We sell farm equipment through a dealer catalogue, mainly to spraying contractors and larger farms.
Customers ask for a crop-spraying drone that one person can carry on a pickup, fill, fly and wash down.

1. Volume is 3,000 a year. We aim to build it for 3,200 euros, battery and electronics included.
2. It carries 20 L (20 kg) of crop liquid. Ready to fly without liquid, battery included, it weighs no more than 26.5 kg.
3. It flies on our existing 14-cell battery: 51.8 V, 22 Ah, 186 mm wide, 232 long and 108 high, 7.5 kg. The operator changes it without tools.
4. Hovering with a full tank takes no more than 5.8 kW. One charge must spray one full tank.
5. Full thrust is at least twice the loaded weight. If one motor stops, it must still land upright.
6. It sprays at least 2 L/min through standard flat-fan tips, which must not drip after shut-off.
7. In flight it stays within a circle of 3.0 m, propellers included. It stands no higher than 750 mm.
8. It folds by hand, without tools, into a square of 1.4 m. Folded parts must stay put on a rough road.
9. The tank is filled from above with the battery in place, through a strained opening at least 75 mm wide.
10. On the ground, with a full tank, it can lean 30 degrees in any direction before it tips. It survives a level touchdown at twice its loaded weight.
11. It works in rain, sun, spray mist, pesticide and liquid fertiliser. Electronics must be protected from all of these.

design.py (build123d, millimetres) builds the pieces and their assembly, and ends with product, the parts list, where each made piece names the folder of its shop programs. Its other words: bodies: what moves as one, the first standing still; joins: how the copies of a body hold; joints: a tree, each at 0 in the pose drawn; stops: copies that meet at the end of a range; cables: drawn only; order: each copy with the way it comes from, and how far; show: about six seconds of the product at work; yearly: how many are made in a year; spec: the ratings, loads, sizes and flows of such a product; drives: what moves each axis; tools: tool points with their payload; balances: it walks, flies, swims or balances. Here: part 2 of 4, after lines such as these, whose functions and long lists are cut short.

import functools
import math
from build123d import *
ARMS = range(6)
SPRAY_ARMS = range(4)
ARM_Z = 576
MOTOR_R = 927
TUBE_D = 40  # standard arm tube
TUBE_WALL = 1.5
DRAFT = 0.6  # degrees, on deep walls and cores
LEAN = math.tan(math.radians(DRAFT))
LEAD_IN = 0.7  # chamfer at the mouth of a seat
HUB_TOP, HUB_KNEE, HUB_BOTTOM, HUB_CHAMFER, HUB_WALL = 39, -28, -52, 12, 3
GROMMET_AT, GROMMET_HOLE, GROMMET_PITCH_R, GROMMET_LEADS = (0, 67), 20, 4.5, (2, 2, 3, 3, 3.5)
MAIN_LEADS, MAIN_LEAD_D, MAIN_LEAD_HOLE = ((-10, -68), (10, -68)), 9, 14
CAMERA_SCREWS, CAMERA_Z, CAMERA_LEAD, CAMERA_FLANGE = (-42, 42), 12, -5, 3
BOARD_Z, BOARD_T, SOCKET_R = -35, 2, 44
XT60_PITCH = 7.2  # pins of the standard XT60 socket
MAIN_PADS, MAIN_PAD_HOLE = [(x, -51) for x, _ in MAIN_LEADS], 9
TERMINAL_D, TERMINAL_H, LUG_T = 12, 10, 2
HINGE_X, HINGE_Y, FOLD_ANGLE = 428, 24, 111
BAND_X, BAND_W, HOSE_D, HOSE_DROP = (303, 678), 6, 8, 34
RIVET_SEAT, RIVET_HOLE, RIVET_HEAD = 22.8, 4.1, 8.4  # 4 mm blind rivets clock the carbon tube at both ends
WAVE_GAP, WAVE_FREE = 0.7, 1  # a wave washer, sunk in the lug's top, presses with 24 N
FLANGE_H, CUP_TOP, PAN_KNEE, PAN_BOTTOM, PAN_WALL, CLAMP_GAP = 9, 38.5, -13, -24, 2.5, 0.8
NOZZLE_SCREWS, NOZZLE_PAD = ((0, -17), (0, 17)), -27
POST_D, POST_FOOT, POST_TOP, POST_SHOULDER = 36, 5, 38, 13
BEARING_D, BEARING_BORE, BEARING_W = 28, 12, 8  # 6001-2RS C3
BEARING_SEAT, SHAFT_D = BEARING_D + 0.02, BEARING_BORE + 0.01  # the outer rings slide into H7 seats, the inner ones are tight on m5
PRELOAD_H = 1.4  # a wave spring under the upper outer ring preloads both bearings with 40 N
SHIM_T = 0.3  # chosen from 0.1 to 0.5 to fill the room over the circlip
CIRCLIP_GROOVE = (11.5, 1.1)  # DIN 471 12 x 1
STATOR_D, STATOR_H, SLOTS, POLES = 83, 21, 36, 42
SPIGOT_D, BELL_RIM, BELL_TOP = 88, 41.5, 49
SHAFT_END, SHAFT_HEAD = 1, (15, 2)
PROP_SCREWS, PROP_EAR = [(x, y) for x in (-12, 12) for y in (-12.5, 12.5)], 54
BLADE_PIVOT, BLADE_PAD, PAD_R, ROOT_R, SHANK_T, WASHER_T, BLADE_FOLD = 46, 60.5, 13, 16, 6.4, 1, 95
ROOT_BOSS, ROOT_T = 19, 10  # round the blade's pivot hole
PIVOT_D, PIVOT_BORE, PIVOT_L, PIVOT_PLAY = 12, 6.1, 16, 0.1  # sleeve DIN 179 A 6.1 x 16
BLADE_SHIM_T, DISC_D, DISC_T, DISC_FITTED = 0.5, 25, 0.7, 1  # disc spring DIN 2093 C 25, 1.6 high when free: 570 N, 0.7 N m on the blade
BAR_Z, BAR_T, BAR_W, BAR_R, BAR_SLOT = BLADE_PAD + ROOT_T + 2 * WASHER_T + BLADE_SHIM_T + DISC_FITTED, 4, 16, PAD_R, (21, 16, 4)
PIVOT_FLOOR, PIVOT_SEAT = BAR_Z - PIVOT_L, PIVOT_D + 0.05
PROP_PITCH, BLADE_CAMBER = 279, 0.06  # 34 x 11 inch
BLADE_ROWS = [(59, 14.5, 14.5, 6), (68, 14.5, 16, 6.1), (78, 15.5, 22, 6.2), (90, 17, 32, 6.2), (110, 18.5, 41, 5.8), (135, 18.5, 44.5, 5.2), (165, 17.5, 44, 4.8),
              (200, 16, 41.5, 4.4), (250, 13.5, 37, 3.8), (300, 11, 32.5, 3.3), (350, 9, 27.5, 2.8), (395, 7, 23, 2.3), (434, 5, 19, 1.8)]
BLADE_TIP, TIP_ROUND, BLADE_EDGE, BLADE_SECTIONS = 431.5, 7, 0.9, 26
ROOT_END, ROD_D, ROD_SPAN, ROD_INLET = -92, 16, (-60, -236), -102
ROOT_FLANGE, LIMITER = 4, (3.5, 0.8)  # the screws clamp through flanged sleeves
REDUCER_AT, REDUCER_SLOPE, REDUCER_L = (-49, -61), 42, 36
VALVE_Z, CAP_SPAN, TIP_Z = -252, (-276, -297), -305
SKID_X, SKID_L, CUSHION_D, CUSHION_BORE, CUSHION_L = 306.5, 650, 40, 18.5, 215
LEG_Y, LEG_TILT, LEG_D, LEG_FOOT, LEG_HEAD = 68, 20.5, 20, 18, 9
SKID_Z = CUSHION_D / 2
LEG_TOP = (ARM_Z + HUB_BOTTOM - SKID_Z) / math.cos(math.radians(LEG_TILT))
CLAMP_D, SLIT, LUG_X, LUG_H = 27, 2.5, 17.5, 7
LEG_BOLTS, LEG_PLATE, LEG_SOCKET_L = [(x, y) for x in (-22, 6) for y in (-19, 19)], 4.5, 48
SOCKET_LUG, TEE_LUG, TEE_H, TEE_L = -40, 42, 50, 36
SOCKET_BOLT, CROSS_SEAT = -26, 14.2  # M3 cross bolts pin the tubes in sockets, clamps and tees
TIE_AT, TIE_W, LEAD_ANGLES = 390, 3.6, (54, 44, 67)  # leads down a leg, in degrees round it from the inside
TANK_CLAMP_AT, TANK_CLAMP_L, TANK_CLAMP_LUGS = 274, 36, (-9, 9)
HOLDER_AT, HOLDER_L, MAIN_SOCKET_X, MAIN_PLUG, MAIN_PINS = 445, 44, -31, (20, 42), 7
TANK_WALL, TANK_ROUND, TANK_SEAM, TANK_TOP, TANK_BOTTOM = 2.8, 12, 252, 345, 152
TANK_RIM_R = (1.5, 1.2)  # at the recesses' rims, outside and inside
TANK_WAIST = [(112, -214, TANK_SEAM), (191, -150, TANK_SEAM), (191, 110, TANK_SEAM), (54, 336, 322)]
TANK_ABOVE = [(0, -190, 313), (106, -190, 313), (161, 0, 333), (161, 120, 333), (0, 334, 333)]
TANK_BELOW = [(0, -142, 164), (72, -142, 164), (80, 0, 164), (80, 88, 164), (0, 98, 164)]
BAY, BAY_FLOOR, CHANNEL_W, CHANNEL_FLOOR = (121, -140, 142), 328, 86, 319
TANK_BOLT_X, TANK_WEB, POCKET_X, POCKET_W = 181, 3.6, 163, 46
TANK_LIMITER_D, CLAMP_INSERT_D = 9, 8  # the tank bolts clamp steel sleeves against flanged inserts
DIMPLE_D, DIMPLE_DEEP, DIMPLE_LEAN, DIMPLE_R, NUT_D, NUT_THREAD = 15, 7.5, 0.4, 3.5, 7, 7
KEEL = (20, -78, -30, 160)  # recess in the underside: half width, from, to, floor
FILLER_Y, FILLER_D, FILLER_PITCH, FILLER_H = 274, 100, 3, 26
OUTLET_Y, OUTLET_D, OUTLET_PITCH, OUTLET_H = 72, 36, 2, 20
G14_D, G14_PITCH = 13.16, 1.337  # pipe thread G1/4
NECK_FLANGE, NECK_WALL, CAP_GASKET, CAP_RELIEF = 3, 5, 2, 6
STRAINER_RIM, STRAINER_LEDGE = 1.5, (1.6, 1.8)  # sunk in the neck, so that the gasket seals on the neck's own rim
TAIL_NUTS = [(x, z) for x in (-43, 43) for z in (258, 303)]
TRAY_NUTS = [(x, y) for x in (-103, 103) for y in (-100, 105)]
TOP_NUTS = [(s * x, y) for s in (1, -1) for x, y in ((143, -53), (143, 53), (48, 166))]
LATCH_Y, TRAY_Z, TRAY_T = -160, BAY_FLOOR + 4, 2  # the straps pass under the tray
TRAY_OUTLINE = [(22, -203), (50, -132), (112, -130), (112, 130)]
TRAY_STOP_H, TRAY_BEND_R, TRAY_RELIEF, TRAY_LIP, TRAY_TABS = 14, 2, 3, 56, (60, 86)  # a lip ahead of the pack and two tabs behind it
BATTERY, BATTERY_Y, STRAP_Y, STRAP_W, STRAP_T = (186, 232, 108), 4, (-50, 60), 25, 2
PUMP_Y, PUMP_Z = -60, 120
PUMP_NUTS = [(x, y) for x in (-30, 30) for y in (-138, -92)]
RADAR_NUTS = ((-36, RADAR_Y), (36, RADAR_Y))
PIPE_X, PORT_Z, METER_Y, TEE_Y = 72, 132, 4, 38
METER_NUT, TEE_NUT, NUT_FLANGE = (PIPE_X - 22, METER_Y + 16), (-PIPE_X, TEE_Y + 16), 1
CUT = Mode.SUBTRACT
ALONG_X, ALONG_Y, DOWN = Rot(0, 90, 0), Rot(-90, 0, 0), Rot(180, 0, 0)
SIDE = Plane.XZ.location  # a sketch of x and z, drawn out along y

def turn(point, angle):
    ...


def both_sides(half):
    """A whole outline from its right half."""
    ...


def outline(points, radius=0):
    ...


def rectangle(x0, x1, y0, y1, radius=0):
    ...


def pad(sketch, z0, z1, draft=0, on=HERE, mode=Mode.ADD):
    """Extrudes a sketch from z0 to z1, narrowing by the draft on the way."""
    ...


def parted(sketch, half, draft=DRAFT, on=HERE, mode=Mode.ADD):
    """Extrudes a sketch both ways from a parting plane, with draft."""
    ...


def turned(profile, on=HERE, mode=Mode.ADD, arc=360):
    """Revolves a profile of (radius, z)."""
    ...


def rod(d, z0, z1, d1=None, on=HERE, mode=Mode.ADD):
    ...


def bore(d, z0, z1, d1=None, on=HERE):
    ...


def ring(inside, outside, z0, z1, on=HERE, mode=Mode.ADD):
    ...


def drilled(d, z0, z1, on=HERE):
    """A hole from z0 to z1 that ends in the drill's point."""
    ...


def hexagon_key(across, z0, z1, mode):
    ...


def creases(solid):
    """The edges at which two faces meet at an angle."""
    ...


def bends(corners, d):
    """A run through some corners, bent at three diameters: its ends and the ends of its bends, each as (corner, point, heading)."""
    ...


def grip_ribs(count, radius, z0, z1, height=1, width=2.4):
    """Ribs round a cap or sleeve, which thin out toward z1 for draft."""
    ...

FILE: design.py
def make_rotor_shaft():
    r, head = SHAFT_D / 2, SHAFT_HEAD[0] / 2
    with BuildPart() as shaft:
        turned([(0, SHAFT_END), (r - 0.5, SHAFT_END), (r, SHAFT_END + 0.5), (r, BELL_TOP), (head, BELL_TOP), (head, BELL_TOP + SHAFT_HEAD[1]),
                (0, BELL_TOP + SHAFT_HEAD[1])])
        ring(CIRCLIP_GROOVE[0], 13, POST_FOOT - SHIM_T - CIRCLIP_GROOVE[1], POST_FOOT - SHIM_T, mode=CUT)
    return shaft.part


BLOCK_TOP = BAR_Z - 0.5  # the bar bears on the sleeves alone


@functools.cache
def propeller_hub_casting():
    fold = math.radians(BLADE_FOLD - 90)
    block_w = 7.5
    block_end = BLADE_PIVOT - ROOT_R / math.cos(fold) - block_w * math.tan(fold) + 0.45  # stops the folded blades
    with BuildSketch() as base:
        SlotOverall(2 * BLADE_PIVOT, 19, rotation=90)
        Circle(11)
        with Locations(*PROP_SCREWS):
            Circle(4.4)
        for y in {y for _, y in PROP_SCREWS}:
            add(rectangle(-12, 12, y - 4, y + 4))
    with BuildPart() as hub:
        pad(base.sketch, BELL_TOP, PROP_EAR, 2)
        pad(rectangle(-block_w - 0.4, block_w + 0.4, -block_end, block_end), BELL_TOP, BLOCK_TOP, 1.5)
        pad(rectangle(-block_w - 0.3, block_w + 0.3, -BLADE_PIVOT, BLADE_PIVOT), BELL_TOP, BLADE_PAD, 1.5)
        with Locations((0, BLADE_PIVOT), (0, -BLADE_PIVOT)):
            rod(2 * PAD_R + 1, BELL_TOP, BLADE_PAD, 2 * PAD_R + 0.2)
            bore(3.8, BELL_TOP, PIVOT_FLOOR + 0.4, 4.6)
            bore(PIVOT_D - 1, PIVOT_FLOOR + 0.4, BLADE_PAD, PIVOT_D - 0.8)
            turned([(7, BELL_TOP), (10.9, BELL_TOP), (10.5, PIVOT_FLOOR - 2.5), (7.4, PIVOT_FLOOR - 2.5)], mode=CUT)
        pad(rectangle(-5.2, 5.2, 3 - block_end, block_end - 3, 2), BELL_TOP, BLOCK_TOP - 3, 2, mode=CUT)
        bore(SHAFT_HEAD[0] + 0.2, BELL_TOP, BELL_TOP + SHAFT_HEAD[1] + 0.4)  # pilot on the shaft's head
    return hub.part


def make_propeller_hub():
    with BuildPart() as hub:
        add(propeller_hub_casting())
        with Locations(*PROP_SCREWS):
            bore(3.2, BELL_TOP, PROP_EAR)
        with Locations((0, BLADE_PIVOT), (0, -BLADE_PIVOT)):
            bore(6, BELL_TOP, BLADE_PAD)  # M6
            bore(PIVOT_SEAT, PIVOT_FLOOR, BLADE_PAD)
    return hub.part


def top_bar_outline():
    with BuildSketch() as bar:
        Rectangle(2 * BLADE_PIVOT, BAR_W)
        with Locations((BLADE_PIVOT, 0), (-BLADE_PIVOT, 0)):
            Circle(BAR_R)
        Circle(10)
        fillet(bar.vertices().filter_by(lambda v: abs(abs(v.Y) - BAR_W / 2) < 0.01), 6)
    return bar.sketch


def make_top_bar():
    with BuildPart() as bar:
        with BuildSketch():
            add(top_bar_outline())
            with Locations((BLADE_PIVOT, 0), (-BLADE_PIVOT, 0)):
                Circle(3.1, mode=CUT)
            with Locations((BAR_SLOT[0], 0), (-BAR_SLOT[0], 0)):
                SlotOverall(*BAR_SLOT[1:], mode=CUT)
        extrude(amount=BAR_T)
    return bar.part


def blade_rows():
    """Rows at even steps, so that the loft runs fair."""
    first, last = BLADE_ROWS[0][0], BLADE_ROWS[-1][0]
    for i in range(BLADE_SECTIONS):
        radius = first + (last - first) * i / (BLADE_SECTIONS - 1)
        a, b = next(pair for pair in zip(BLADE_ROWS, BLADE_ROWS[1:]) if radius <= pair[1][0])
        yield [u + (v - u) * (radius - a[0]) / (b[0] - a[0]) for u, v in zip(a, b)]


def blade_chord(row):
    """Place along the blade, and the leading and trailing edge as (y, z); the twist runs out at the root."""
    radius, lead, trail, _ = row
    run_in = min(1.0, (radius - BLADE_ROWS[0][0]) / 55)
    slope = PROP_PITCH / (2 * math.pi * max(radius, 125)) * run_in * (2 - run_in)
    return radius - BLADE_PIVOT, (lead, lead * slope), (-trail, -trail * slope)


def shank_share(row):
    """1 at the root, 0 where the aerofoil is complete."""
    return max(0.0, 1 - (row[0] - BLADE_ROWS[0][0]) / 40)


def blade_camber(row):
    return BLADE_CAMBER * (row[1] + row[2]) * (1 - shank_share(row))


def blade_section(row):
    x, lead, trail = blade_chord(row)
    root, camber, half = shank_share(row), blade_camber(row), (row[3] - BLADE_EDGE) / 2
    shape = [(0, 0, 0), (0.04, 0.5, 0.55), (0.14, 0.85, 0.88), (0.32, 1, 1), (0.55, 0.85, 1), (0.8, 0.45, 0.88), (0.94, 0.15, 0.6), (1, 0, 0)]  # chord, aerofoil, shank
    skins = [[(x, lead[0] + t * (trail[0] - lead[0]), lead[1] + t * (trail[1] - lead[1]) + 4 * camber * t * (1 - t) + side * (BLADE_EDGE / 2 + half * (foil + root * (shank - foil))))
              for t, foil, shank in shape] for side in (1, -1)]
    steps = [t for t, _, _ in shape]
    return Face(Wire([Edge.make_spline([Vector(p) for p in skins[0]], parameters=steps), Edge.make_line(skins[0][-1], skins[1][-1]),
                      Edge.make_spline([Vector(p) for p in skins[1]], parameters=steps), Edge.make_line(skins[1][0], skins[0][0])]))


@functools.cache
def blade_moulding():
    """Pivot along z, the blade along +x, its leading edge toward +y."""
    with BuildSketch() as root:
        Circle(ROOT_R)
        flank = [(0, ROOT_R), (10, ROOT_R), (ROOT_R + 1, BLADE_ROWS[0][1] + 0.8)]  # meets the hub's block when the blade is folded
        Polygon(*[(x, -y) for x, y in flank], *reversed(flank), align=None)
    end, (_, lead, trail, _) = BLADE_TIP - BLADE_PIVOT, BLADE_ROWS[-1]
    with BuildSketch() as tip:
        add(rectangle(end - TIP_ROUND, end + 10, -trail - 5, lead + 5))
        add(rectangle(end - 30, end, -trail - 1.5, lead + 1, TIP_ROUND), mode=CUT)
    with BuildPart() as blade:
        loft([blade_section(row) for row in blade_rows()])
        pad(tip.sketch, -10, 10, mode=CUT)
        parted(root.sketch, SHANK_T / 2, 1)
        for side in (1, -1):
            rod(ROOT_BOSS + 0.2, 0, side * ROOT_T / 2, ROOT_BOSS)
            bore(PIVOT_D - 0.4, 0, side * ROOT_T / 2, PIVOT_D - 0.3)
    return blade.part


@functools.cache
def make_blade_ccw():
    """At 4000 rpm it pulls with 2.6 kN: 17 MPa across the eye, 55 at the edge of its reamed hole, 42 in the shank as it flaps."""
    with BuildPart() as blade:
        add(blade_moulding())
        bore(PIVOT_D + PIVOT_PLAY, -ROOT_T, ROOT_T)
    return blade.part


def make_blade_cw():
    with BuildPart() as blade:
        add(mirror(make_blade_ccw(), Plane.XZ, mode=Mode.PRIVATE))
    return blade.part


def make_nozzle_root():
    """A soft root lets the rod give way when it strikes the crop."""
    with BuildSketch() as flange:
        SlotOverall(44, 12, rotation=90)
        Circle(12.5)
    with BuildPart() as root:
        pad(flange.sketch, NOZZLE_PAD, NOZZLE_PAD - ROOT_FLANGE, 2)
        rod(24, NOZZLE_PAD - 3, ROOT_END, 21)
        bore(ROD_D - 1, ROOT_END, ROD_SPAN[0])
        bore(13, NOZZLE_PAD, ROD_SPAN[0] + 4, 11)
        with Locations(*NOZZLE_SCREWS):
            bore(5, NOZZLE_PAD - ROOT_FLANGE, NOZZLE_PAD)
    return root.part


def make_nozzle_rod():
    with BuildPart() as tube:
        ring(ROD_D - 2, ROD_D, ROD_SPAN[1], ROD_SPAN[0])
        bore(11, -ROD_D, 0, on=Pos(0, 0, ROD_INLET) * ALONG_X)  # the hose runs down inside
    return tube.part


# ---------------------------------------------------------------- landing gear: z runs up the leg, x outward

LEVEL = Rot(0, LEG_TILT, 0)


def leg_bore(z_mouth, z_end):
    """The seat of a leg as moulded, from 1 outside its mouth: with lead-in, draft and stock for the drill."""
    r, inward = LEG_D / 2 - 0.1, math.copysign(1, z_end - z_mouth)
    with BuildPart() as seat:
        turned([(0, z_mouth), (r + LEAD_IN + 1, z_mouth), (r, z_mouth + inward * (LEAD_IN + 1)), (r - LEAN * abs(z_mouth - z_end), z_end), (0, z_end)])
    return seat.part


def slit(z_mouth, z_end, reach=(0, LUG_X + 8)):
    with BuildPart() as blade:
        pad(rectangle(*reach, -SLIT / 2, SLIT / 2), z_mouth, z_end, DRAFT)
    return blade.part


def clamp_lug():
    """An ear on a slit collar, for an M3 screw along y."""
    with BuildSketch() as ear:
        with Locations((LUG_X, 0)):
            Circle(4.6)
        add(rectangle(9, LUG_X, -4.6, 4.6))
    parted(ear.sketch, LUG_H, 1, on=SIDE)


def lug_hole():
    bore(3.2, -LUG_H - 1, LUG_H + 1, on=Pos(LUG_X, 0) * ALONG_Y)


def cross_seats():
    """Flat seats for the head and the nut of a cross bolt along y."""
    for side in (1, -1):
        rod(8, side * 11, side * CROSS_SEAT, 7.6, on=ALONG_Y)


def cross_hole():
    bore(3.2, -CROSS_SEAT - 1, CROSS_SEAT + 1, on=ALONG_Y)


def collar(z0, z1):
    with BuildPart() as tube:
        rod(CLAMP_D, z0 - 1, z1 + 1)
        parted(rectangle(-20, 20, z0, z1), 20, on=SIDE, mode=Mode.INTERSECT)
    return tube.part


@functools.cache
def leg_socket_rooms():
    with BuildPart() as rooms:
        add([leg_bore(-LEG_SOCKET_L - 1, -LEG_HEAD), slit(-LEG_SOCKET_L - 1, SOCKET_LUG + 16)])
        rod(15.4, -LEG_HEAD - 1, 8, 15)
    return rooms.part


@functools.cache
def leg_socket_moulding():
    with BuildPart() as socket:
        add(collar(-LEG_SOCKET_L, 6))
        parted(rectangle(-29, 17, -LEG_PLATE, 4), 25, on=LEVEL * SIDE)
        parted(outline([(-26, -2), (-8, -2), (-1, -24)]), 1.6, 1, on=LEVEL * SIDE)
        split(bisect_by=Plane(LEVEL), keep=Keep.BOTTOM)
        with Locations((0, 0, SOCKET_LUG)):
            clamp_lug()
            lug_hole()
        with Locations((0, 0, SOCKET_BOLT)):
            cross_seats()
        add(leg_socket_rooms(), mode=CUT)
    return socket.part


def make_leg_socket():
    with BuildPart() as socket:
        add(leg_socket_moulding())
        drilled(LEG_D, -LEG_SOCKET_L - 1, -LEG_HEAD)
        with Locations((0, 0, SOCKET_BOLT)):
            cross_hole()
        with Locations(*[LEVEL * Pos(p) for p in LEG_BOLTS]):
            bore(4.4, -LEG_PLATE, 0)
    return socket.part


def make_leg():
    with BuildPart() as leg:
        ring(LEG_D - 2 * TUBE_WALL, LEG_D, LEG_FOOT, LEG_TOP - LEG_HEAD)
        with Locations((0, 0, LEG_TOP + SOCKET_BOLT), (0, 0, TANK_CLAMP_AT)):
            cross_hole()
    return leg.part


def make_skid():
    with BuildPart() as skid:
        ring(LEG_D - 2 * TUBE_WALL, LEG_D, -SKID_L / 2, SKID_L / 2)
        with Locations((0, 0, LEG_Y), (0, 0, -LEG_Y)):
            bore(3.2, -LEG_D, LEG_D, on=ALONG_X)
    return skid.part


def make_cushion():
    with BuildPart() as cushion:
        ring(CUSHION_BORE, CUSHION_D, 0, CUSHION_L)
    return cushion.part


@functools.cache
def skid_tee_rooms():
    """The leg's seat with its slit, and the two halves of the skid's seat."""
    with BuildPart() as seat:
        add([leg_bore(TEE_H + 1, LEG_FOOT), slit(TEE_H + 1, TEE_LUG - 16, (-LUG_X - 8, LUG_X + 8))])
        rod(17, LEG_FOOT + 1, LEG_D / 2 + 1.8, 16.6)
    return [seat.part, *[ALONG_X * leg_bore(s * (TEE_L / 2 + 1), 0) for s in (1, -1)]]


@functools.cache
def skid_tee_moulding():
    """Here the skid runs along x."""
    with BuildPart() as tee:
        add([collar(2, TEE_H), ALONG_X * collar(-TEE_L / 2, TEE_L / 2)])
        with Locations(*[Pos(0, 0, TEE_LUG) * Rot(0, 0, a) for a in (0, 180)]):
            clamp_lug()
            lug_hole()
        cross_seats()
        add(skid_tee_rooms(), mode=CUT)
        for side in (1, -1):
            pad(rectangle(-4.5, 4.5, 7.5, 10.5, 1), side * 14, side * 9.6, 1, on=SIDE, mode=CUT)
    return tee.part


def make_skid_tee():
    with BuildPart() as tee:
        add(skid_tee_moulding())
        drilled(LEG_D, TEE_H + 1, LEG_FOOT)
        bore(LEG_D, -TEE_L, TEE_L, on=ALONG_X)
        cross_hole()
    return tee.part


def slit_collar_rooms(length):
    with BuildPart() as rooms:
        add([leg_bore(length / 2 + 1, -length / 2 - 1), slit(length / 2 + 1, -length / 2 - 1)])
    return rooms.part


TANK_CLAMP_X = SKID_X - TANK_CLAMP_AT * math.sin(math.radians(LEG_TILT))
FOOT_Z = TANK_SEAM + TANK_WEB / 2 - SKID_Z - TANK_CLAMP_AT * math.cos(math.radians(LEG_TILT))  # underside of the clamp's foot, from its centre
FOOT_T, FOOT_HOLE = 6, TANK_BOLT_X - TANK_CLAMP_X


@functools.cache
def tank_clamp_moulding():
    with BuildPart() as clamp:
        add(collar(-TANK_CLAMP_L / 2, TANK_CLAMP_L / 2))
        parted(outline([(FOOT_HOLE - 8, FOOT_Z), (-1, FOOT_Z), (-1, FOOT_Z + 4), (FOOT_HOLE + 9, FOOT_Z + 4), (FOOT_HOLE + 7, FOOT_Z + FOOT_T),
                        (FOOT_HOLE - 8, FOOT_Z + FOOT_T)]), 10, on=LEVEL * SIDE)
        parted(outline([(FOOT_HOLE + 6, FOOT_Z + 2), (-5, FOOT_Z + 2), (-14, 6)]), 1.4, 1, on=LEVEL * SIDE)
        with Locations(*[(0, 0, z) for z in TANK_CLAMP_LUGS]):
            clamp_lug()
            lug_hole()
        cross_seats()
        add(slit_collar_rooms(TANK_CLAMP_L), mode=CUT)
    return clamp.part


def make_tank_clamp():
    with BuildPart() as clamp:
        add(tank_clamp_moulding())
        bore(LEG_D, -TANK_CLAMP_L, TANK_CLAMP_L)
        cross_hole()
        bore(CLAMP_INSERT_D, FOOT_Z - 1, FOOT_Z + FOOT_T + 1, on=LEVEL * Pos(FOOT_HOLE, 0))
    return clamp.part


@functools.cache
def socket_holder_moulding():
    with BuildPart() as holder:
        add(collar(-HOLDER_L / 2, HOLDER_L / 2))
        x, z = MAIN_PLUG[0] / 2, MAIN_PLUG[1] / 2
        parted(rectangle(MAIN_SOCKET_X - x - 3, MAIN_SOCKET_X + x + 3, -z - 3, z + 3, 3), 10, on=SIDE)
        parted(rectangle(MAIN_SOCKET_X + x + 1.5, -11, -18, 18), 1.8, 1, on=SIDE)
        for side in (1, -1):
            pad(rectangle(MAIN_SOCKET_X - x - 0.15, MAIN_SOCKET_X + x + 0.15, -z - 0.15, z + 0.15, 2.1), side * 11, 0, DRAFT, on=SIDE, mode=CUT)
        with Locations(*[(0, 0, 1.5 * z) for z in TANK_CLAMP_LUGS]):
            clamp_lug()
            lug_hole()
        add(slit_collar_rooms(HOLDER_L), mode=CUT)
    return holder.part


def make_socket_holder():
    with BuildPart() as holder:
        add(socket_holder_moulding())
        bore(LEG_D, -HOLDER_L, HOLDER_L)
    return holder.part


# ---------------------------------------------------------------- tank, at its place in the product

def rounded(points, radius):
    """A convex solid round some points, with all its edges rounded."""
    with BuildPart() as solid:
        ConvexPolyhedron(points)
        offset(amount=radius, kind=Kind.ARC)
    return solid.part


def drafted_box(x0, x1, y0, y1, z0, z1):
    grow = abs(z1 - z0) * math.tan(math.radians(3))
    return [(x, y, z) for z, g in ((z0, 0), (z1, grow)) for x in (x0 - g, x1 + g) for y in (y0 - g, y1 + g)]


@functools.cache
def tank_core():
    """Facets that lean in from the seam, upward and downward."""
    seam = [(-TANK_WAIST[0][0], *TANK_WAIST[0][1:]), *TANK_WAIST, (-TANK_WAIST[-1][0], *TANK_WAIST[-1][1:])]
    facets = [(a, b, c) for tips in (TANK_ABOVE, TANK_BELOW) for a, b, c in zip(seam, seam[1:], tips)]
    facets += [[(-x, y, z) for x, y, z in facet] for facet in facets if facet[0][0] * facet[1][0] > 0]
    facets.append((TANK_ABOVE[0], TANK_ABOVE[1], (0, -115, TANK_TOP - TANK_ROUND)))
    with BuildPart() as core:
        pad(rectangle(-250, 250, -300, 400), TANK_BOTTOM + TANK_ROUND, TANK_TOP - TANK_ROUND)
        for a, b, c in facets:
            normal = (Vector(b) - Vector(a)).cross(Vector(c) - Vector(a))
            split(bisect_by=Plane(a, z_dir=normal * normal.dot(Vector(0, 0, TANK_SEAM) - Vector(a))), keep=Keep.TOP)
    return core.part


TAIL_SLOPE = (TANK_ABOVE[0][1] - TANK_WAIST[0][1]) / (TANK_ABOVE[0][2] - TANK_SEAM)
TAIL_PANEL = 4


def tail_point(x, z, out=0.0):
    return x, TANK_WAIST[0][1] - TAIL_PANEL - out + (z - TANK_SEAM) * TAIL_SLOPE, z


@functools.cache
def tank_dents(side, wall=0.0):
    """Recesses that the upper (1) or the lower (-1) half of the mould forms."""
    r = 6
    web = TANK_SEAM + side * (TANK_WEB / 2 + r)
    boxes = [drafted_box(*sorted((s * (POCKET_X + r), s * 240)), y - POCKET_W / 2 + r, y + POCKET_W / 2 - r, web, web + side * 110) for s in (1,
            -1) for y in (LEG_Y, -LEG_Y)]
    if side > 0:
        boxes.append(drafted_box(r - BAY[0], BAY[0] - r, BAY[1] + r, BAY[2] - r, BAY_FLOOR + r, TANK_TOP + 20))
        boxes.append(drafted_box(r - CHANNEL_W, CHANNEL_W - r, -240, BAY[2] - 30, CHANNEL_FLOOR + r, TANK_TOP + 20))
        corner = (Vector(TANK_WAIST[0]) + Vector(TANK_WAIST[1])) / 2
        angle = math.degrees(math.atan2(TANK_WAIST[1][1] - TANK_WAIST[0][1], TANK_WAIST[1][0] - TANK_WAIST[0][0]))
        dent = [(*turn(p[:2], angle), p[2]) for p in drafted_box(-14, 14, -40, -1, TANK_SEAM + 22, TANK_TOP)]
        boxes += [[(s * (corner.X + x), corner.Y + y, z) for x, y, z in dent] for s in (1, -1)]
    else:
        boxes.append(drafted_box(r - KEEL[0], KEEL[0] - r, KEEL[1] + r, KEEL[2] - r, KEEL[3] - r, TANK_BOTTOM - 20))
    return [rounded(box, r + wall) for box in boxes]


def tail_nut_place(x, z):
    return Pos(tail_point(x, z)) * Rot(90 - math.degrees(math.atan(TAIL_SLOPE)), 0, 0) * Pos(0, 0, TANK_ROUND)


TANK_NUTS = ([Pos(x, y, BAY_FLOOR) for x, y in TRAY_NUTS] + [Pos(0, LATCH_Y, CHANNEL_FLOOR)]
             + [Pos(x, y, TANK_BOTTOM) * DOWN for x, y in (*PUMP_NUTS, *RADAR_NUTS, METER_NUT, TEE_NUT)]
             + [Pos(x, y, TANK_TOP) for x, y in TOP_NUTS] + [tail_nut_place(x, z) for x, z in TAIL_NUTS])
TANK_BOLTS = [(s * TANK_BOLT_X, y) for s in (1, -1) for y in (LEG_Y, -LEG_Y)]


def dimple(wall=0.0):
    """The seat of a boss, or the wall that lies round it."""
    foot, across = -DIMPLE_DEEP - wall, DIMPLE_D + 2 * wall * math.hypot(1, DIMPLE_LEAN)
    with BuildPart() as cone:
        rod(across + 2 * foot * DIMPLE_LEAN, foot, NUT_FLANGE, across + 2 * NUT_FLANGE * DIMPLE_LEAN)
        fillet(cone.edges().sort_by(Axis.Z)[0], DIMPLE_R + wall)
    return cone.part


# the blow pin needs a spout at the nose, which is welded shut afterwards
SPOUT_Y, SPOUT_Z, SPOUT_BORE = TANK_WAIST[-1][1] + TANK_ROUND + 14, TANK_WAIST[-1][2], 9


@functools.cache
def tank_body(wall=0.0, spout=0.0):
    """The tank's outside, or its room. The blow pin enters by the spout at the nose."""
    panel = [tail_point(s * x, z, -deep) for s in (1, -1) for x, z in ((92, TANK_SEAM), (92, 284), (68, 306)) for deep in (0, 12)]
    with BuildPart() as body:
        add(offset(tank_core(), TANK_ROUND - wall, kind=Kind.ARC, mode=Mode.PRIVATE))
        add(rounded(panel, TANK_ROUND - wall))
        base, r = SPOUT_Y - 9 - 0.41 * wall, 7 - wall
        turned([(0, base - 32), (r + 9, base - 32), (r + 9, base - 9), (r, base), (r, SPOUT_Y + spout), (0, SPOUT_Y + spout)], Pos(0, 0, SPOUT_Z) * ALONG_Y)
        for dent in tank_dents(1, wall) + tank_dents(-1, wall):
            add(dent, mode=CUT)
        fillet(creases(body.part).filter_by(lambda edge: edge.center().Y < FILLER_Y), TANK_RIM_R[bool(wall)])
        for seat in copies(dimple(wall), TANK_NUTS):
            add(seat, mode=CUT)
            fillet(body.edges(Select.NEW), TANK_RIM_R[bool(wall)])
    return body.part


def make_tank():
    with BuildPart() as tank:
        add(tank_body())
        add(tank_body(TANK_WALL, 1), mode=CUT)
        bore(FILLER_D - 4, TANK_TOP - 5, TANK_TOP + 1, on=Pos(0, FILLER_Y))
        bore(OUTLET_D - 4, TANK_BOTTOM - 1, TANK_BOTTOM + 5, on=Pos(0, OUTLET_Y))
        bore(SPOUT_BORE, SPOUT_Y - 14, SPOUT_Y, on=Pos(0, 0, SPOUT_Z) * ALONG_Y)
        with Locations(*TANK_BOLTS):
            bore(TANK_LIMITER_D, TANK_SEAM - 5, TANK_SEAM + 5)
    return tank.part


def neck(d, pitch, height):
    """A threaded neck, spin-welded into the tank's wall at z = 0."""
    inside, top = d / 2 - NECK_WALL, NECK_FLANGE + height
    with BuildPart() as part:
        turned([(inside - 0.2, -2.5), (d / 2 - 2, -2.5), (d / 2 - 2, 0), (d / 2 + 7, 0), (d / 2 + 7, NECK_FLANGE), (d / 2 - 0.7 * pitch, NECK_FLANGE),
                (d / 2 - 0.7 * pitch, NECK_FLANGE + 2 * pitch),
                (d / 2, NECK_FLANGE + 2 * pitch), (d / 2, top - 1), (d / 2 - 1, top), (inside + 0.2, top)])
        if d == FILLER_D:
            bore(2 * (inside + STRAINER_LEDGE[0]), top - STRAINER_LEDGE[1], top)
    return part.part


def neck_moulding(d, pitch, height):
    """The thread's blank has draft and stock."""
    with BuildPart() as part:
        add(neck(d, pitch, height))
        turned([(d / 2 - 3, NECK_FLANGE), (d / 2 + 0.7, NECK_FLANGE), (d / 2 + 0.3, NECK_FLANGE + height), (d / 2 - 3, NECK_FLANGE + height)])
    return part.part


def make_filler_neck():
    return neck(FILLER_D, FILLER_PITCH, FILLER_H)


def make_outlet_neck():
    return neck(OUTLET_D, OUTLET_PITCH, OUTLET_H)


def cap_moulding(d, pitch, depth, ribs):
    """A ribbed screw cap, open toward z = 0, before its thread is cut."""
    core = d / 2 - 0.54 * pitch
    with BuildPart() as cap:
        turned([(core - 0.1, 0), (d / 2 + 3.5, 0), (d / 2 + 3.1, depth + 1.5), (d / 2 + 1.6, depth + 3), (0, depth + 3), (0, depth), (core - 0.5, depth)])
        grip_ribs(ribs, d / 2 + 3.5, 0, depth, 2, 2.8)
    return cap.part


def cap_thread(d, depth):
    relief = depth - CAP_RELIEF
    turned([(0, 0), (d / 2, 0), (d / 2, relief), (d / 2 + 0.3, relief), (d / 2 + 0.3, depth), (0, depth)], mode=CUT)


FILLER_CAP_DEPTH, OUTLET_CAP_DEPTH, OUTLET_BOSS = 24, 18, 10


@functools.cache
def filler_cap_moulding():
    with BuildPart() as cap:
        add(cap_moulding(FILLER_D, FILLER_PITCH, FILLER_CAP_DEPTH, 12))
        bore(10, FILLER_CAP_DEPTH, FILLER_CAP_DEPTH + 3)  # for the breather
    return cap.part


def make_filler_cap():
    with BuildPart() as cap:
        add(filler_cap_moulding())
        cap_thread(FILLER_D, FILLER_CAP_DEPTH)
    return cap.part


@functools.cache
def outlet_cap_moulding():
    with BuildPart() as cap:
        add(cap_moulding(OUTLET_D, OUTLET_PITCH, OUTLET_CAP_DEPTH, 10))
        rod(20.4, OUTLET_CAP_DEPTH + 2, OUTLET_CAP_DEPTH + OUTLET_BOSS, 20)
        bore(11.2, OUTLET_CAP_DEPTH, OUTLET_CAP_DEPTH + OUTLET_BOSS, 10.9)
    return cap.part


def make_outlet_cap():
    with BuildPart() as cap:
        add(outlet_cap_moulding())
        cap_thread(OUTLET_D, OUTLET_CAP_DEPTH)
        bore(G14_D, OUTLET_CAP_DEPTH, OUTLET_CAP_DEPTH + OUTLET_BOSS)
    return cap.part


def gasket_size(d):
    """It is tight in the relief behind the cap's thread."""
    return d - 2 * NECK_WALL - 2, d + 0.8


def cap_gasket(d):
    with BuildPart() as gasket:
        ring(*gasket_size(d), 0, CAP_GASKET)
    return gasket.part


def make_filler_gasket():
    return cap_gasket(FILLER_D)


def make_outlet_gasket():
    return cap_gasket(OUTLET_D)


STRAINER_DEPTH, GAUZE_D = 42, 82  # leaves 76 mm clear across the windows

def make_strainer():
    """A basket that hangs by its rim in the filler neck"""
    r = FILLER_D / 2 - NECK_WALL - 0.5
    with BuildPart() as basket:
        turned([(r - 1.6, STRAINER_RIM), (r + 1.8, STRAINER_RIM), (r + 1.8, 0), (r, 0), (r - 1.8, -STRAINER_DEPTH), (0, -STRAINER_DEPTH), (0, 1.6 - STRAINER_DEPTH),
                (r - 3.3, 1.6 - STRAINER_DEPTH)])
        with PolarLocations(0, 6):
            turned([(8, -STRAINER_DEPTH), (GAUZE_D / 2 - 3, -STRAINER_DEPTH), (GAUZE_D / 2 - 3, 1.6 - STRAINER_DEPTH), (8, 1.6 - STRAINER_DEPTH)], mode=CUT, arc=48)
    return basket.part


def gauze_holes(*spacing):
    with GridLocations(*spacing):
        Rectangle(spacing[0] / 2, spacing[1] / 2, mode=CUT)


def make_strainer_gauze():
    """Lies on the basket's spokes, to which it is welded"""
    with BuildPart() as gauze:
        with BuildSketch():
            Circle(GAUZE_D / 2)
            gauze_holes(14, 14, 4, 4)
        extrude(amount=0.4)
    return gauze.part


# each stop: its span in x, the y of its inner face, and the way that it lies from the pack
TRAY_STOPS = [(span, BATTERY_Y + side * (BATTERY[1] / 2 + 0.5), side) for span, side in (((-TRAY_LIP, TRAY_LIP), 1), (TRAY_TABS, -1), ((-TRAY_TABS[1], -TRAY_TABS[0]), -1))]


def tray_plate():
    """The flat part, cut back to where the stops begin to bend."""
    with BuildSketch() as plate:
        add(outline(both_sides(TRAY_OUTLINE), 8))
        with Locations(*TRAY_NUTS, (0, LATCH_Y)):
            Circle(2.25, mode=CUT)
        with Locations(*[Pos(s * 32, y) * Rot(0, 0, s * 25) for s in (1, -1) for y in range(-96, 108, 22)]):
            SlotOverall(42, 6, mode=CUT)
        with Locations(*[(s * x, y) for s in (1, -1) for x in (66, 80, BATTERY[0] / 2 + 2) for y in (*STRAP_Y, BATTERY_Y)], *[(0, y) for y in (-70, BATTERY_Y, 78)]):
            SlotOverall(STRAP_W + 7, 5, rotation=90, mode=CUT)
        with Locations((0, LATCH_Y - 15)):  # finger hole
            Circle(10, mode=CUT)
        for (x0, x1), face, side in TRAY_STOPS:
            root = face - side * TRAY_BEND_R
            add(rectangle(x0 - TRAY_RELIEF, x1 + TRAY_RELIEF, *sorted((root, root + side * 30))), mode=CUT)
    return plate.sketch


def make_battery_tray():
    outer = TRAY_BEND_R + TRAY_T
    with BuildSketch() as stop:  # outward from the bend's root, and up
        with Locations((0, outer)):
            Circle(outer)
            Circle(TRAY_BEND_R, mode=CUT)
        add(rectangle(0, outer, 0, outer), mode=Mode.INTERSECT)
        add(rectangle(TRAY_BEND_R, outer, outer, TRAY_STOP_H))
    with BuildPart() as tray:
        extrude(tray_plate(), TRAY_T)
        for (x0, x1), face, side in TRAY_STOPS:
            pad(stop.sketch, (x0 - x1) / 2, (x1 - x0) / 2, on=Pos((x0 + x1) / 2, face - side * TRAY_BEND_R) * Rot(0, 0, side * 90) * SIDE)
    return tray.part


# ---------------------------------------------------------------- bought parts

def make_cap_screw(d, length):
    head, key = {3: (5.5, 2.5), 4: (7, 3), 6: (10, 5)}[d]
    with BuildPart() as screw:
        turned([(0, -length), (d / 2, -length), (d / 2, 0), (head / 2, 0), (head / 2, 0.9 * d), (head / 2 - 0.1 * d, d), (0, d)])
        hexagon_key(key, 0.45 * d, d, CUT)
    return screw.part


def make_button_screw(d, length):
    head, high, key = {3: (5.7, 1.65, 2), 4: (7.6, 2.2, 2.5)}[d]
    with BuildPart() as screw:
        turned([(0, -length), (d / 2, -length), (d / 2, 0), (head / 2, 0), (head / 2 - 0.25, 0.4 * high), (0.25 * head, high), (0, high)])
        hexagon_key(key, 0.4 * high, high, CUT)
    return screw.part


def make_locknut(d):
    across, flats, high = {3: (5.5, 2.4, 4), 4: (7, 3.2, 5), 6: (10, 5.2, 7)}[d]
    with BuildPart() as nut:
        hexagon_key(across, 0, flats, Mode.ADD)
        rod(0.94 * across, flats, high, 0.8 * across)
        bore(d, 0, high)
    return nut.part


def make_ring(inside, outside, z0, z1):
    """Washers, inserts, spacers, bearing rings and lengths of tube."""
    with BuildPart() as part:
        ring(inside, outside, z0, z1)
    return part.part


def make_wave_washer():
    return make_ring(4.3, 9, -WAVE_FREE / 2, WAVE_FREE / 2)


def make_bearing_spring():
    return make_ring(23, 27.6, 0, PRELOAD_H)


def make_disc_spring():
    """As fitted: its rim bears on the top bar."""
    with BuildPart() as spring:
        turned([(DISC_D / 2, DISC_FITTED - DISC_T), (DISC_D / 2, DISC_FITTED), (PIVOT_D / 2 + 0.1, DISC_T), (PIVOT_D / 2 + 0.1, 0)])
    return spring.part


def make_pivot_sleeve():
    with BuildPart() as sleeve:
        ring(PIVOT_BORE, PIVOT_D, 0, PIVOT_L)
        chamfer(sleeve.edges().filter_by(lambda edge: edge.geom_type == GeomType.CIRCLE and edge.radius > PIVOT_BORE / 2 + 1), 0.3)
    return sleeve.part


def make_blind_rivet():
    """As set, with the stub of its mandrel."""
    back, r = TUBE_D / 2 - TUBE_WALL - RIVET_SEAT, RIVET_HEAD / 2
    with BuildPart() as rivet:
        turned([(0, back - 4), (2.1, back - 4), (2.9, back - 1.6), (2, back - 0.05), (2, 0), (r, 0), (r, 0.6), (0.64 * r, 1.2), (1.2, 1.4), (1.2, 0.5), (0, 0.5)])
    return rivet.part


def make_clamp_insert():
    """Its flange lies on top of the clamp's foot, so that the load draws it in."""
    with BuildPart() as insert:
        ring(6, CLAMP_INSERT_D + 0.08, -FOOT_T, 0)
        ring(6, 11, 0, 1)
    return insert.part


def make_bearing_outer():
    with BuildPart() as outer:
        ring(23, BEARING_D, 0, BEARING_W)
        ring(17.2, 23, 0.3, BEARING_W - 0.3)  # balls and seals
    return outer.part


def make_circlip():
    inner = CIRCLIP_GROOVE[0] / 2
    with BuildPart() as clip:
        with BuildSketch():
            with Locations((0, 0.36)):
                Circle(inner + 1.44)
            add(rectangle(-5, 5, -9, -3.5))
            Circle(inner + 3.3, mode=Mode.INTERSECT)
            Circle(inner, mode=CUT)
            add(rectangle(-1.65, 1.65, -12, 0), mode=CUT)
            with Locations((-3.35, -6.5), (3.35, -6.5)):
                Circle(0.85, mode=CUT)
        extrude(amount=1)
    return clip.part


NUT_END = NUT_FLANGE - NUT_THREAD - 0.4


def make_tank_nut():
    with BuildPart() as nut:
        rod(NUT_D, NUT_END, NUT_FLANGE)
        bore(4, NUT_FLANGE - NUT_THREAD, NUT_FLANGE)
    return nut.part


def make_tank_boss():
    """It ends below its insert, so that screws clamp on metal."""
    with BuildPart() as boss:
        add(dimple())
        split(bisect_by=Plane.XY.offset(NUT_FLANGE - 0.4), keep=Keep.BOTTOM)
        bore(NUT_D, NUT_END, NUT_FLANGE)
    return boss.part


GROMMET_WAYS = [turn((GROMMET_PITCH_R, 0), 198 + 360 / len(GROMMET_LEADS) * i) for i in range(len(GROMMET_LEADS))]


def make_grommet(hole, *leads):
    """Its membrane closes on each lead, given as a place and a size."""
    r = hole / 2
    with BuildPart() as grommet:
        turned([(0, -2.5), (r + 1.5, -2.5), (r + 2.5, -1.5), (r + 2.5, 0), (r, 0), (r, HUB_WALL), (r + 0.8, HUB_WALL), (r - 0.8, HUB_WALL + 3), (r - 2, HUB_WALL + 3),
                (r - 2, -0.5), (0, -0.5)])
        for place, d in leads:
            bore(d, -3, 0, on=Pos(place))
    return grommet.part


def make_main_terminal():
    with BuildPart() as terminal:
        rod(TERMINAL_D, 0, TERMINAL_H)
        rod(MAIN_PAD_HOLE - 0.2, -BOARD_T - 1, 0)
        bore(6, -BOARD_T - 1, TERMINAL_H)
    return terminal.part


LUG_REACH, LUG_BARREL = MAIN_PADS[0][1] - MAIN_LEADS[0][1], (-5, -18)


def make_main_lug():
    """The palm lies on z = 0; the barrel hangs behind it."""
    with BuildPart() as lug:
        pad(rectangle(-6, 6, -LUG_REACH - LUG_T / 2, 6.5, 1.5), 0, LUG_T)
        pad(rectangle(-4, 4, -LUG_REACH - LUG_T / 2, LUG_T / 2 - LUG_REACH), LUG_BARREL[0], 1)
        rod(8.5, *LUG_BARREL, on=Pos(0, -LUG_REACH))
        bore(6, LUG_BARREL[0] - 2, LUG_BARREL[1], on=Pos(0, -LUG_REACH))
        bore(6.4, 0, LUG_T)
    return lug.part


def make_bush(length):
    with BuildPart() as bush:
        ring(6, 10, 0, length)
        chamfer(bush.edges().filter_by(GeomType.CIRCLE), 0.3)
    return bush.part


def make_limiter():
    with BuildPart() as sleeve:
        ring(3.2, 5, -LIMITER[0], 0)
        ring(3.2, 8, -sum(LIMITER), -LIMITER[0])
    return sleeve.part


def make_ear_clamp():
    with BuildPart() as clamp:
        ring(MAIN_HOSE - 0.08, MAIN_HOSE + 1.1, -2.5, 2.5)
        pad(rectangle(MAIN_HOSE / 2 + 0.2, MAIN_HOSE / 2 + 2.6, -0.6, 0.6), -2.5, 2.5)
        pad(rectangle(MAIN_HOSE / 2 + 2, MAIN_HOSE / 2 + 2.6, -2.5, 2.5), -2.5, 2.5)
    return clamp.part


def make_cable_tie():
    """Drawn round a leg and the leads that lie against it toward +x."""
    with BuildSketch() as bundle:
        Circle(LEG_D / 2)
        with Locations((LEG_D / 2 + 1.4, 2.4), (LEG_D / 2 + 1.4, -2.4)):
            Circle(2.5)
        make_hull()
    with BuildPart() as tie:
        pad(offset(bundle.sketch, 1.1, mode=Mode.PRIVATE), 0, TIE_W)
        pad(rectangle(-2.5, 2.5, LEG_D / 2 + 0.5, LEG_D / 2 + 5, 0.6), -1, TIE_W + 1)
        pad(bundle.sketch, -1, TIE_W + 1, mode=CUT)
    return tie.part


def make_tube_plug():
    with BuildPart() as plug:
        turned([(0, 3), (LEG_D / 2 - 1, 3), (LEG_D / 2, 2), (LEG_D / 2, 0), (LEG_D / 2 - TUBE_WALL + 0.045, 0), (LEG_D / 2 - TUBE_WALL + 0.045, -11), (7, -11),
                (7, 0), (0, 0)])
    return plug.part


STATOR_TOP = POST_SHOULDER + STATOR_H


@functools.cache
def make_stator_core():
    with BuildSketch() as windows:
        Circle(26.2)
        Circle(POST_D / 2 + 2.2, mode=CUT)
        with PolarLocations(0, 3, angular_range=180):
            Rectangle(60, 3, mode=CUT)
    with BuildPart() as core:
        with BuildSketch():
            Circle(STATOR_D / 2)
            with PolarLocations(0, SLOTS, 180 / SLOTS):
                add(outline([(29, -1.1), (40, -2.1), (40, -0.7), (42, -0.7), (42, 0.7), (40, 0.7), (40, 2.1), (29, 1.1)]), mode=CUT)
            Circle(POST_D / 2 + 0.02, mode=CUT)
            add(windows.sketch, mode=CUT)
        extrude(amount=STATOR_H)
    return core.part


def make_stator_winding():
    with BuildPart() as winding:
        with BuildSketch():
            Circle(39.6)
            Circle(29.3, mode=CUT)
            with PolarLocations(35.5, SLOTS, 180 / SLOTS):
                Rectangle(10, 0.6, mode=CUT)
        extrude(amount=STATOR_H + 3)
        extrude(winding.faces().sort_by(Axis.Z)[0], 3)
        add(make_stator_core(), mode=CUT)
    return winding.part


def make_magnet_ring():
    with BuildPart() as rotor:
        ring(SPIGOT_D + 0.04, SPIGOT_D + 4, POST_SHOULDER - 2, CUP_TOP)
        with PolarLocations(0, POLES):
            pad(rectangle(STATOR_D / 2 + 0.5, SPIGOT_D / 2 + 0.5, -2.5, 2.5), POST_SHOULDER, STATOR_TOP)
    return rotor.part


ESC_D, ESC_TOP, ESC_DECK = 62, -4, -11
PHASE_AT, PHASE_PINS = (-8, -22, ESC_DECK + 6), [turn((4, 0), 180 + 120 * i) for i in range(3)]


def make_speed_controller():
    with BuildPart() as esc:
        rod(ESC_D, PAN_BOTTOM + PAN_WALL, ESC_DECK)
        pad(rectangle(-20, 12, -12, 12, 4), ESC_DECK, ESC_TOP)  # capacitors and switches, potted
    return esc.part


def phase_section(grown=0.0):
    """Three-cornered, which keys it; its x points down."""
    return outline([turn((12 + 2 * grown, 0), 180 + 120 * i) for i in range(3)], 4 + grown)


def make_phase_socket():
    """Its mouth is toward +z."""
    with BuildPart() as socket:
        pad(phase_section(), -10, 0)
        pad(phase_section(-1), 0, 6)
    return socket.part


def make_phase_plug():
    with BuildPart() as plug:
        pad(phase_section(), 0, 15)
        pad(phase_section(-1.02), 0, 6, mode=CUT)
    return plug.part


def make_position_lamp():
    with BuildPart() as lamp:
        rod(19, PAN_BOTTOM, PAN_BOTTOM - 19, 17)
        fillet(lamp.edges().sort_by(Axis.Z)[0], 4)
    return lamp.part


def make_box(width, length, height):
    """A cased module with a socket in each end."""
    with BuildPart() as box:
        pad(rectangle(-width / 2, width / 2, -length / 2, length / 2, 3), 0, height)
        chamfer(box.edges().group_by(Axis.Z)[-1], 1)
        with PolarLocations(0, 2):
            pad(rectangle(-width / 3, width / 3, length / 2 - 1, length / 2 + 1), 3, height - 3, mode=CUT)
    return box.part


def make_satellite_antenna():
    with BuildPart() as antenna:
        rod(42, 0, 14, 39)
        fillet(antenna.edges().sort_by(Axis.Z)[-1], 4)
    return antenna.part


def make_camera():
    """Camera between two lamps; its back lies on the nose wall, and it looks along z."""
    with BuildPart() as camera:
        pad(rectangle(-47, 47, -12, 12, 5), 0, CAMERA_FLANGE)
        pad(rectangle(-24, 24, -12, 12, 4), 0, 10)
        pad(rectangle(-36, 36, -15, 15, 6), 10, 38)
        rod(16, 38, 42)
        with Locations((-23, 0), (23, 0)):
            rod(17, 38, 39.5)
        with Locations(*[(x, 0) for x in CAMERA_SCREWS]):
            bore(3.4, 0, CAMERA_FLANGE)
    return camera.part


# the bevelled end keys an XT60, and is its minus: toward -y
XT60_BODY, XT60_NOSE = both_sides([(1.8, -7.8), (4, -5.5), (4, 7.8)]), both_sides([(1.3, -6.8), (3, -5), (3, 6.8)])


def make_power_socket():
    with BuildPart() as socket:
        pad(outline(XT60_BODY), 0, 8)
        pad(outline(XT60_NOSE), 8, 15.5)
        with Locations((0, XT60_PITCH / 2), (0, -XT60_PITCH / 2)):
            bore(3.5, 8, 15.5)
            rod(4.3, -BOARD_T - 1.5, 0)
    return socket.part


def make_power_plug():
    with BuildPart() as plug:
        pad(outline(XT60_BODY), 8, 24)
        pad(outline(XT60_NOSE), 8, 15.6, mode=CUT)
        with Locations((0, XT60_PITCH / 2), (0, -XT60_PITCH / 2)):
            rod(3.5, 9, 16)
    return plug.part


def plug_section(grown, radius):
    x, y = MAIN_PLUG[0] / 2 + grown, MAIN_PLUG[1] / 2 + grown
    return rectangle(-x, x, -y, y, radius)


def make_main_socket():
    """Its mouth is toward +z."""
    with BuildPart() as socket:
        pad(plug_section(0, 2), -34, 10)
        pad(plug_section(2, 3), 10, 12)
        pad(plug_section(-1.5, 2), 0, 12, mode=CUT)
    return socket.part


def make_main_plug():
    with BuildPart() as plug:
        pad(plug_section(-1.48, 2), 0, 12)
        pad(plug_section(0, 3), 12, 40)
    return plug.part


def make_battery():
    w, length, h = BATTERY[0] / 2, BATTERY[1] / 2, BATTERY[2]
    with BuildPart() as battery:
        pad(rectangle(-w, w, 0, h, 5), -length, length, on=SIDE)
        chamfer(battery.faces().filter_by(Axis.Y).edges(), 2)
        pad(rectangle(-w + 6, w - 6, 54, 62), length - 6, length, on=SIDE, mode=CUT)  # under the handle
        for s in (1, -1):
            pad(rectangle(s * 72 - 13, s * 72 + 13, 50, 66, 2), length - 3, length, on=SIDE, mode=CUT)
        with Locations((72, 0, 92), (72, 0, 74)):
            bore(7, length - 2, length, on=SIDE)
        pad(rectangle(-63, -3, 86, 100, 3), length - 1, length, on=SIDE, mode=CUT)
        pad(rectangle(-27, 16, 4, 16, 3), length - 1, length, on=SIDE, mode=CUT)
    return battery.part


def make_battery_gauge():
    """The button and four lamps, on their strip."""
    with BuildPart() as gauge:
        pad(rectangle(-60, -6, 92.5, 93.5), 0, 0.3)
        pad(rectangle(-61, -48, 88, 98, 3), 0, 1.4)
        with Locations(*[(-38 + 10.5 * k, 93) for k in range(4)]):
            pad(rectangle(-1.8, 1.8, -4.5, 4.5, 1), 0, 1.2)
    return gauge.part


def make_battery_contacts():
    with BuildPart() as contacts:
        pad(rectangle(-20, 9, 9.5, 10.5), 0, 0.3)
        with Locations(*[(-19.5 + 14 * k, 10) for k in range(3)]):
            rod(7, 0, 1.2)
    return contacts.part


def make_battery_boot():
    """Grips the two leads where they leave the pack; z points out of its front."""
    with BuildPart() as boot:
        pad(rectangle(-9, 9, -17, 17, 6), 0, 5, 10)
        with Locations((0, -MAIN_PINS), (0, MAIN_PINS)):
            bore(MAIN_LEAD_D, 0, 5)
    return boot.part


def make_strap():
    w, h = BATTERY[0] / 2, BATTERY[2]
    with BuildPart() as strap:
        pad(rectangle(-w - STRAP_T, w + STRAP_T, -TRAY_T - STRAP_T, h + STRAP_T, 3), -STRAP_W / 2, STRAP_W / 2, on=SIDE)
        pad(rectangle(-w, w, -TRAY_T, h), -STRAP_W, STRAP_W, on=SIDE, mode=CUT)
    return strap.part


def make_thumb_screw():
    with BuildPart() as screw:
        turned([(0, -20), (2, -20), (2, 0), (4, 0), (4, 6), (8, 6), (8, 9.5), (0, 9.5)])
    return screw.part


HANG = TANK_BOTTOM - NUT_FLANGE  # the face that pump, meter, radar and tee bear on
FOOT_H = 4


def make_pump():
    """Motor aft, head forward, a barb on each side."""
    with BuildPart() as pump:
        pad(rectangle(-35, 35, -145, -85, 4), HANG - FOOT_H, HANG)
        pad(rectangle(-24, 24, -140, -86), PUMP_Z, HANG - 1)
        rod(50, -141, -84, on=Pos(0, 0, PUMP_Z) * ALONG_Y)
        pad(rectangle(-27, 27, -84, -36, 8), PUMP_Z - 24, PUMP_Z + 26)
        pad(rectangle(-23, 23, -82, -40, 7), PUMP_Z - 32, PUMP_Z - 24)
        with Locations((-19, -77), (19, -77), (-17, -56), (17, -56), (0, -45)):
            rod(5.5, PUMP_Z - 32, PUMP_Z - 34, 4)
        # the head's valve chamber with its two ports, and the bracket's cheeks with their screw heads
        pad(rectangle(-14, 14, -78, -65, 6), PUMP_Z - 32, PUMP_Z - 35, 10)
        with Locations((-7.5, 0), (7.5, 0)):
            pad(rectangle(-3.5, 3.5, -68, -47, 3), PUMP_Z - 32, PUMP_Z - 34.5, 10)
        for side in (1, -1):
            pad(outline([(side * 24, HANG - 1), (side * 35, HANG - 1), (side * 32, PUMP_Z - 5), (side * 24, PUMP_Z - 5)]), 142.5, 145, on=SIDE)
            rod(7, -147, -142.5, on=Pos(side * 28, 0, PUMP_Z) * ALONG_Y)
        rod(BARB_D, -44, 44, on=Pos(0, PUMP_Y, PORT_Z) * ALONG_X)
        for side in (1, -1):
            bore(6, side * 12, side * 44, on=Pos(0, PUMP_Y, PORT_Z) * ALONG_X)
        turned([(0, -141), (3.02, -141), (3.02, -132), (18.5, -132), (18.5, -98), (3.02, -98), (3.02, -82), (10.5, -82), (10.5, -70), (0, -70)],
               Pos(0, 0, PUMP_Z) * ALONG_Y, CUT)
        with Locations(*PUMP_NUTS):
            bore(4.4, HANG - FOOT_H, HANG)
    return pump.part


def make_pump_rotor():
    with BuildPart() as rotor:
        turned([(0, -140.5), (3, -140.5), (3, -131.9), (18, -131.9), (18, -98.1), (3, -98.1), (3, -74), (0, -74)], ALONG_Y)
        rod(16, -80, -73, on=Pos(1.5, 0, 0) * ALONG_Y)  # the eccentric that works the diaphragm
    return rotor.part


def make_radar():
    with BuildPart() as radar:
        pad(rectangle(-42, 42, -25, 25, 6), 0, -FOOT_H)
        pad(rectangle(-30, 30, -24, 24, 4), -FOOT_H, -16, 4)
        with Locations(*[(x, 0) for x, _ in RADAR_NUTS]):
            bore(4.4, -FOOT_H, 0)
        with GridLocations(2 * RADAR_NUTS[1][0], 28, 2, 2):
            pad(rectangle(-2.2, 2.2, -6, 6, 2), -FOOT_H, 0, mode=CUT)
    return radar.part


def make_flow_meter():
    with BuildPart() as meter:
        rod(28, PORT_Z - 11, HANG)
        rod(BARB_D, -26, 26, on=Pos(0, 0, PORT_Z) * ALONG_Y)
        ear = (METER_NUT[0] - PIPE_X, METER_NUT[1] - METER_Y)
        pad(rectangle(ear[0] - 6, 0, 2, ear[1] + 6, 4), HANG - FOOT_H, HANG)
        bore(6, -26, 26, on=Pos(0, 0, PORT_Z) * ALONG_Y)
        bore(22, PORT_Z - 6, PORT_Z + 6)
        bore(4.4, HANG - FOOT_H, HANG, on=Pos(ear))
    return meter.part


def push_in(mouths):
    """A push-in fitting's body. Each mouth is a direction from the middle, and its hose's size."""
    largest = max(hose for _, hose in mouths)
    with BuildPart() as body:
        Sphere(largest / 2 + 3.4)
        for mouth, hose in mouths:
            rod(hose + 7, 0, REACH - 3, on=mouth)
        Sphere(largest / 2 - 1.5, mode=CUT)
        for mouth, hose in mouths:
            turned([(0, 0), (hose / 3, 0), (hose / 3, HOSE_STOP), (0.49 * hose, HOSE_STOP), (0.49 * hose, REACH), (0, REACH)], mouth, CUT)
    return body.part


REACH, HOSE_STOP, ELBOW_RISE, MAIN_HOSE, NOZZLE_HOSE, BARB_D = 26, 8, 17.5, 12, 6, 8.5
ELBOW_MOUTHS = (Rot(0, -90, 0), ALONG_Y)
TEE_MOUTHS = (Rot(90, 0, 0), ALONG_X, Rot(0, -90, 0))
BRANCH_MOUTHS = (DOWN, ALONG_X, ALONG_Y)


def make_hose(d, *corners):
    marks = bends(corners, d)
    with BuildLine() as way:
        for i, ((_, start, heading), (_, end, _)) in enumerate(zip(marks, marks[1:])):
            TangentArc(start, end, tangent=heading) if i % 2 else Line(start, end)
    with BuildPart() as hose:
        with BuildSketch(Plane(marks[0][1], z_dir=marks[0][2])):
            Circle(d / 2)
            Circle(d / 3, mode=CUT)
        sweep(path=way.wire())
    return hose.part


def make_union_elbow():
    return push_in([(mouth, MAIN_HOSE) for mouth in ELBOW_MOUTHS])


def make_branch():
    return push_in([(mouth, HOSE_D) for mouth in BRANCH_MOUTHS])


def make_tee():
    with BuildPart() as tee:
        add(push_in(list(zip(TEE_MOUTHS, (MAIN_HOSE, HOSE_D, HOSE_D)))))
        pad(rectangle(-6, 6, -4, 22, 3), HANG - FOOT_H - PORT_Z, HANG - PORT_Z)
        pad(rectangle(-6, 6, -4, 4), 8, HANG - PORT_Z)
        bore(4.4, 0, 30, on=Pos(0, TEE_NUT[1] - TEE_Y))
    return tee.part


def make_stud_elbow():
    """G1/4 toward -z from its seat at z = 0; the hose goes in from +x."""
    with BuildPart() as elbow:
        add(Pos(0, 0, ELBOW_RISE) * push_in([(ALONG_X, MAIN_HOSE)]))
        hexagon_key(16, 0, 5.5, Mode.ADD)
        rod(G14_D, -7, 0)
        rod(15, 5.5, ELBOW_RISE - 5)
        bore(7.6, -7, ELBOW_RISE)
    return elbow.part


def make_release_collar(hose):
    with BuildPart() as collar:
        ring(hose, hose + 6, REACH - 3, REACH)
    return collar.part


def make_reducer():
    with BuildPart() as reducer:
        turned([(2.94, REDUCER_L - 3), (5.5, REDUCER_L - 3), (5.5, 20), (6.5, 17), (6.5, 3), (4, 3), (4, 16), (2, 16), (2, 20), (2.94, 20)])
    return reducer.part


def make_nozzle_body():
    """The liquid goes round by the diaphragm in the side boss, which shuts below 0.7 bar."""
    side = Pos(0, 0, VALVE_Z) * ALONG_X
    with BuildPart() as body:
        rod(21, ROD_SPAN[1] + 24, ROD_SPAN[1] - 4)
        rod(18, ROD_SPAN[1], CAP_SPAN[1] + 6)
        rod(22, -24, 0, on=side)
        with Locations((0, 0, ROD_SPAN[1] + 19), (0, 0, ROD_SPAN[1] + 6)):
            pad(rectangle(-14, 14, -4, 4, 2), -3, 3)
        ring(10, ROD_D - 0.09, ROD_SPAN[1], ROD_SPAN[1] + 24, mode=CUT)
        bore(10.1, ROD_SPAN[1] + 10, ROD_SPAN[1] + 24)
        bore(0.98 * NOZZLE_HOSE, ROD_SPAN[1], ROD_SPAN[1] + 10)
        bore(4, VALVE_Z + 5.5, ROD_SPAN[1])
        bore(3, -24, 0, on=Pos(0, 0, 7) * side)
        ring(7, 18, -24, -20, side, CUT)
        bore(4, -24, 0, on=side)
        bore(5, CAP_SPAN[1] + 6, VALVE_Z + 2)
        bore(8, CAP_SPAN[1] + 6, CAP_SPAN[1] + 28)
    return body.part


def make_check_valve_cap():
    with BuildPart() as cap:
        turned([(11, -14), (14, -14), (14, -34), (9, -37), (8, -44), (0, -44), (0, -24), (11, -24)])
        grip_ribs(10, 14, -15, -33, 1, 3)
    return cap.part


def make_nozzle_cap():
    with BuildPart() as cap:
        turned([(9, CAP_SPAN[0]), (14, CAP_SPAN[0]), (14, CAP_SPAN[1] + 6), (10, CAP_SPAN[1]), (5, CAP_SPAN[1]), (5, CAP_SPAN[1] + 3), (9, CAP_SPAN[1] + 3)])
        with PolarLocations(0, 2, 90):
            pad(rectangle(12, 20, -2, 2, 1), CAP_SPAN[0] - 2, CAP_SPAN[1] + 5)
    return cap.part


def make_nozzle_tip():
    with BuildPart() as tip:
        turned([(0.6, TIP_Z), (3, TIP_Z), (5, CAP_SPAN[1] - 2), (5, CAP_SPAN[1] + 3), (8, CAP_SPAN[1] + 3), (8, CAP_SPAN[1] + 6), (2.5, CAP_SPAN[1] + 6),
                (2.5, TIP_Z + 4), (0.6, TIP_Z + 2)])
        pad(rectangle(-5, 5, -0.6, 0.6), TIP_Z, TIP_Z + 1.5, mode=CUT)
    return tip.part


def make_tip_strainer():
    foot = CAP_SPAN[1] + 6
    with BuildPart() as thimble:
        turned([(2.5, foot), (4, foot), (4, foot + 2), (3, foot + 2), (3, foot + 20), (0, foot + 20), (0, foot + 19.5), (2.5, foot + 19.5)])
        with PolarLocations(0, 2, angular_range=180):
            pad(rectangle(-4, 4, -1.2, 1.2), foot + 4, foot + 18, mode=CUT)
    return thimble.part


def make_breather():
    with BuildPart() as breather:
        turned([(1.5, -5.5), (4.4, -5.5), (5.6, -3), (5, -3), (5, 0), (9, 0), (9, 5), (7, 7), (1.5, 7)])
    return breather.part


def make_spout_plug():
    with BuildPart() as plug:
        turned([(0, -8), (SPOUT_BORE / 2, -8), (SPOUT_BORE / 2, 0), (7, 0), (7, 1.5), (0, 1.5)])
    return plug.part


# ---------------------------------------------------------------- places

HUB = Pos(0, 0, ARM_Z)
ARM = [Rot(0, 0, 60 * k) * HUB for k in ARMS]
FOLD = [arm * Pos(HINGE_X, 0) for arm in ARM]
MOTOR = [arm * Pos(MOTOR_R, 0) for arm in ARM]
SPRAYER = [MOTOR[k] for k in SPRAY_ARMS]
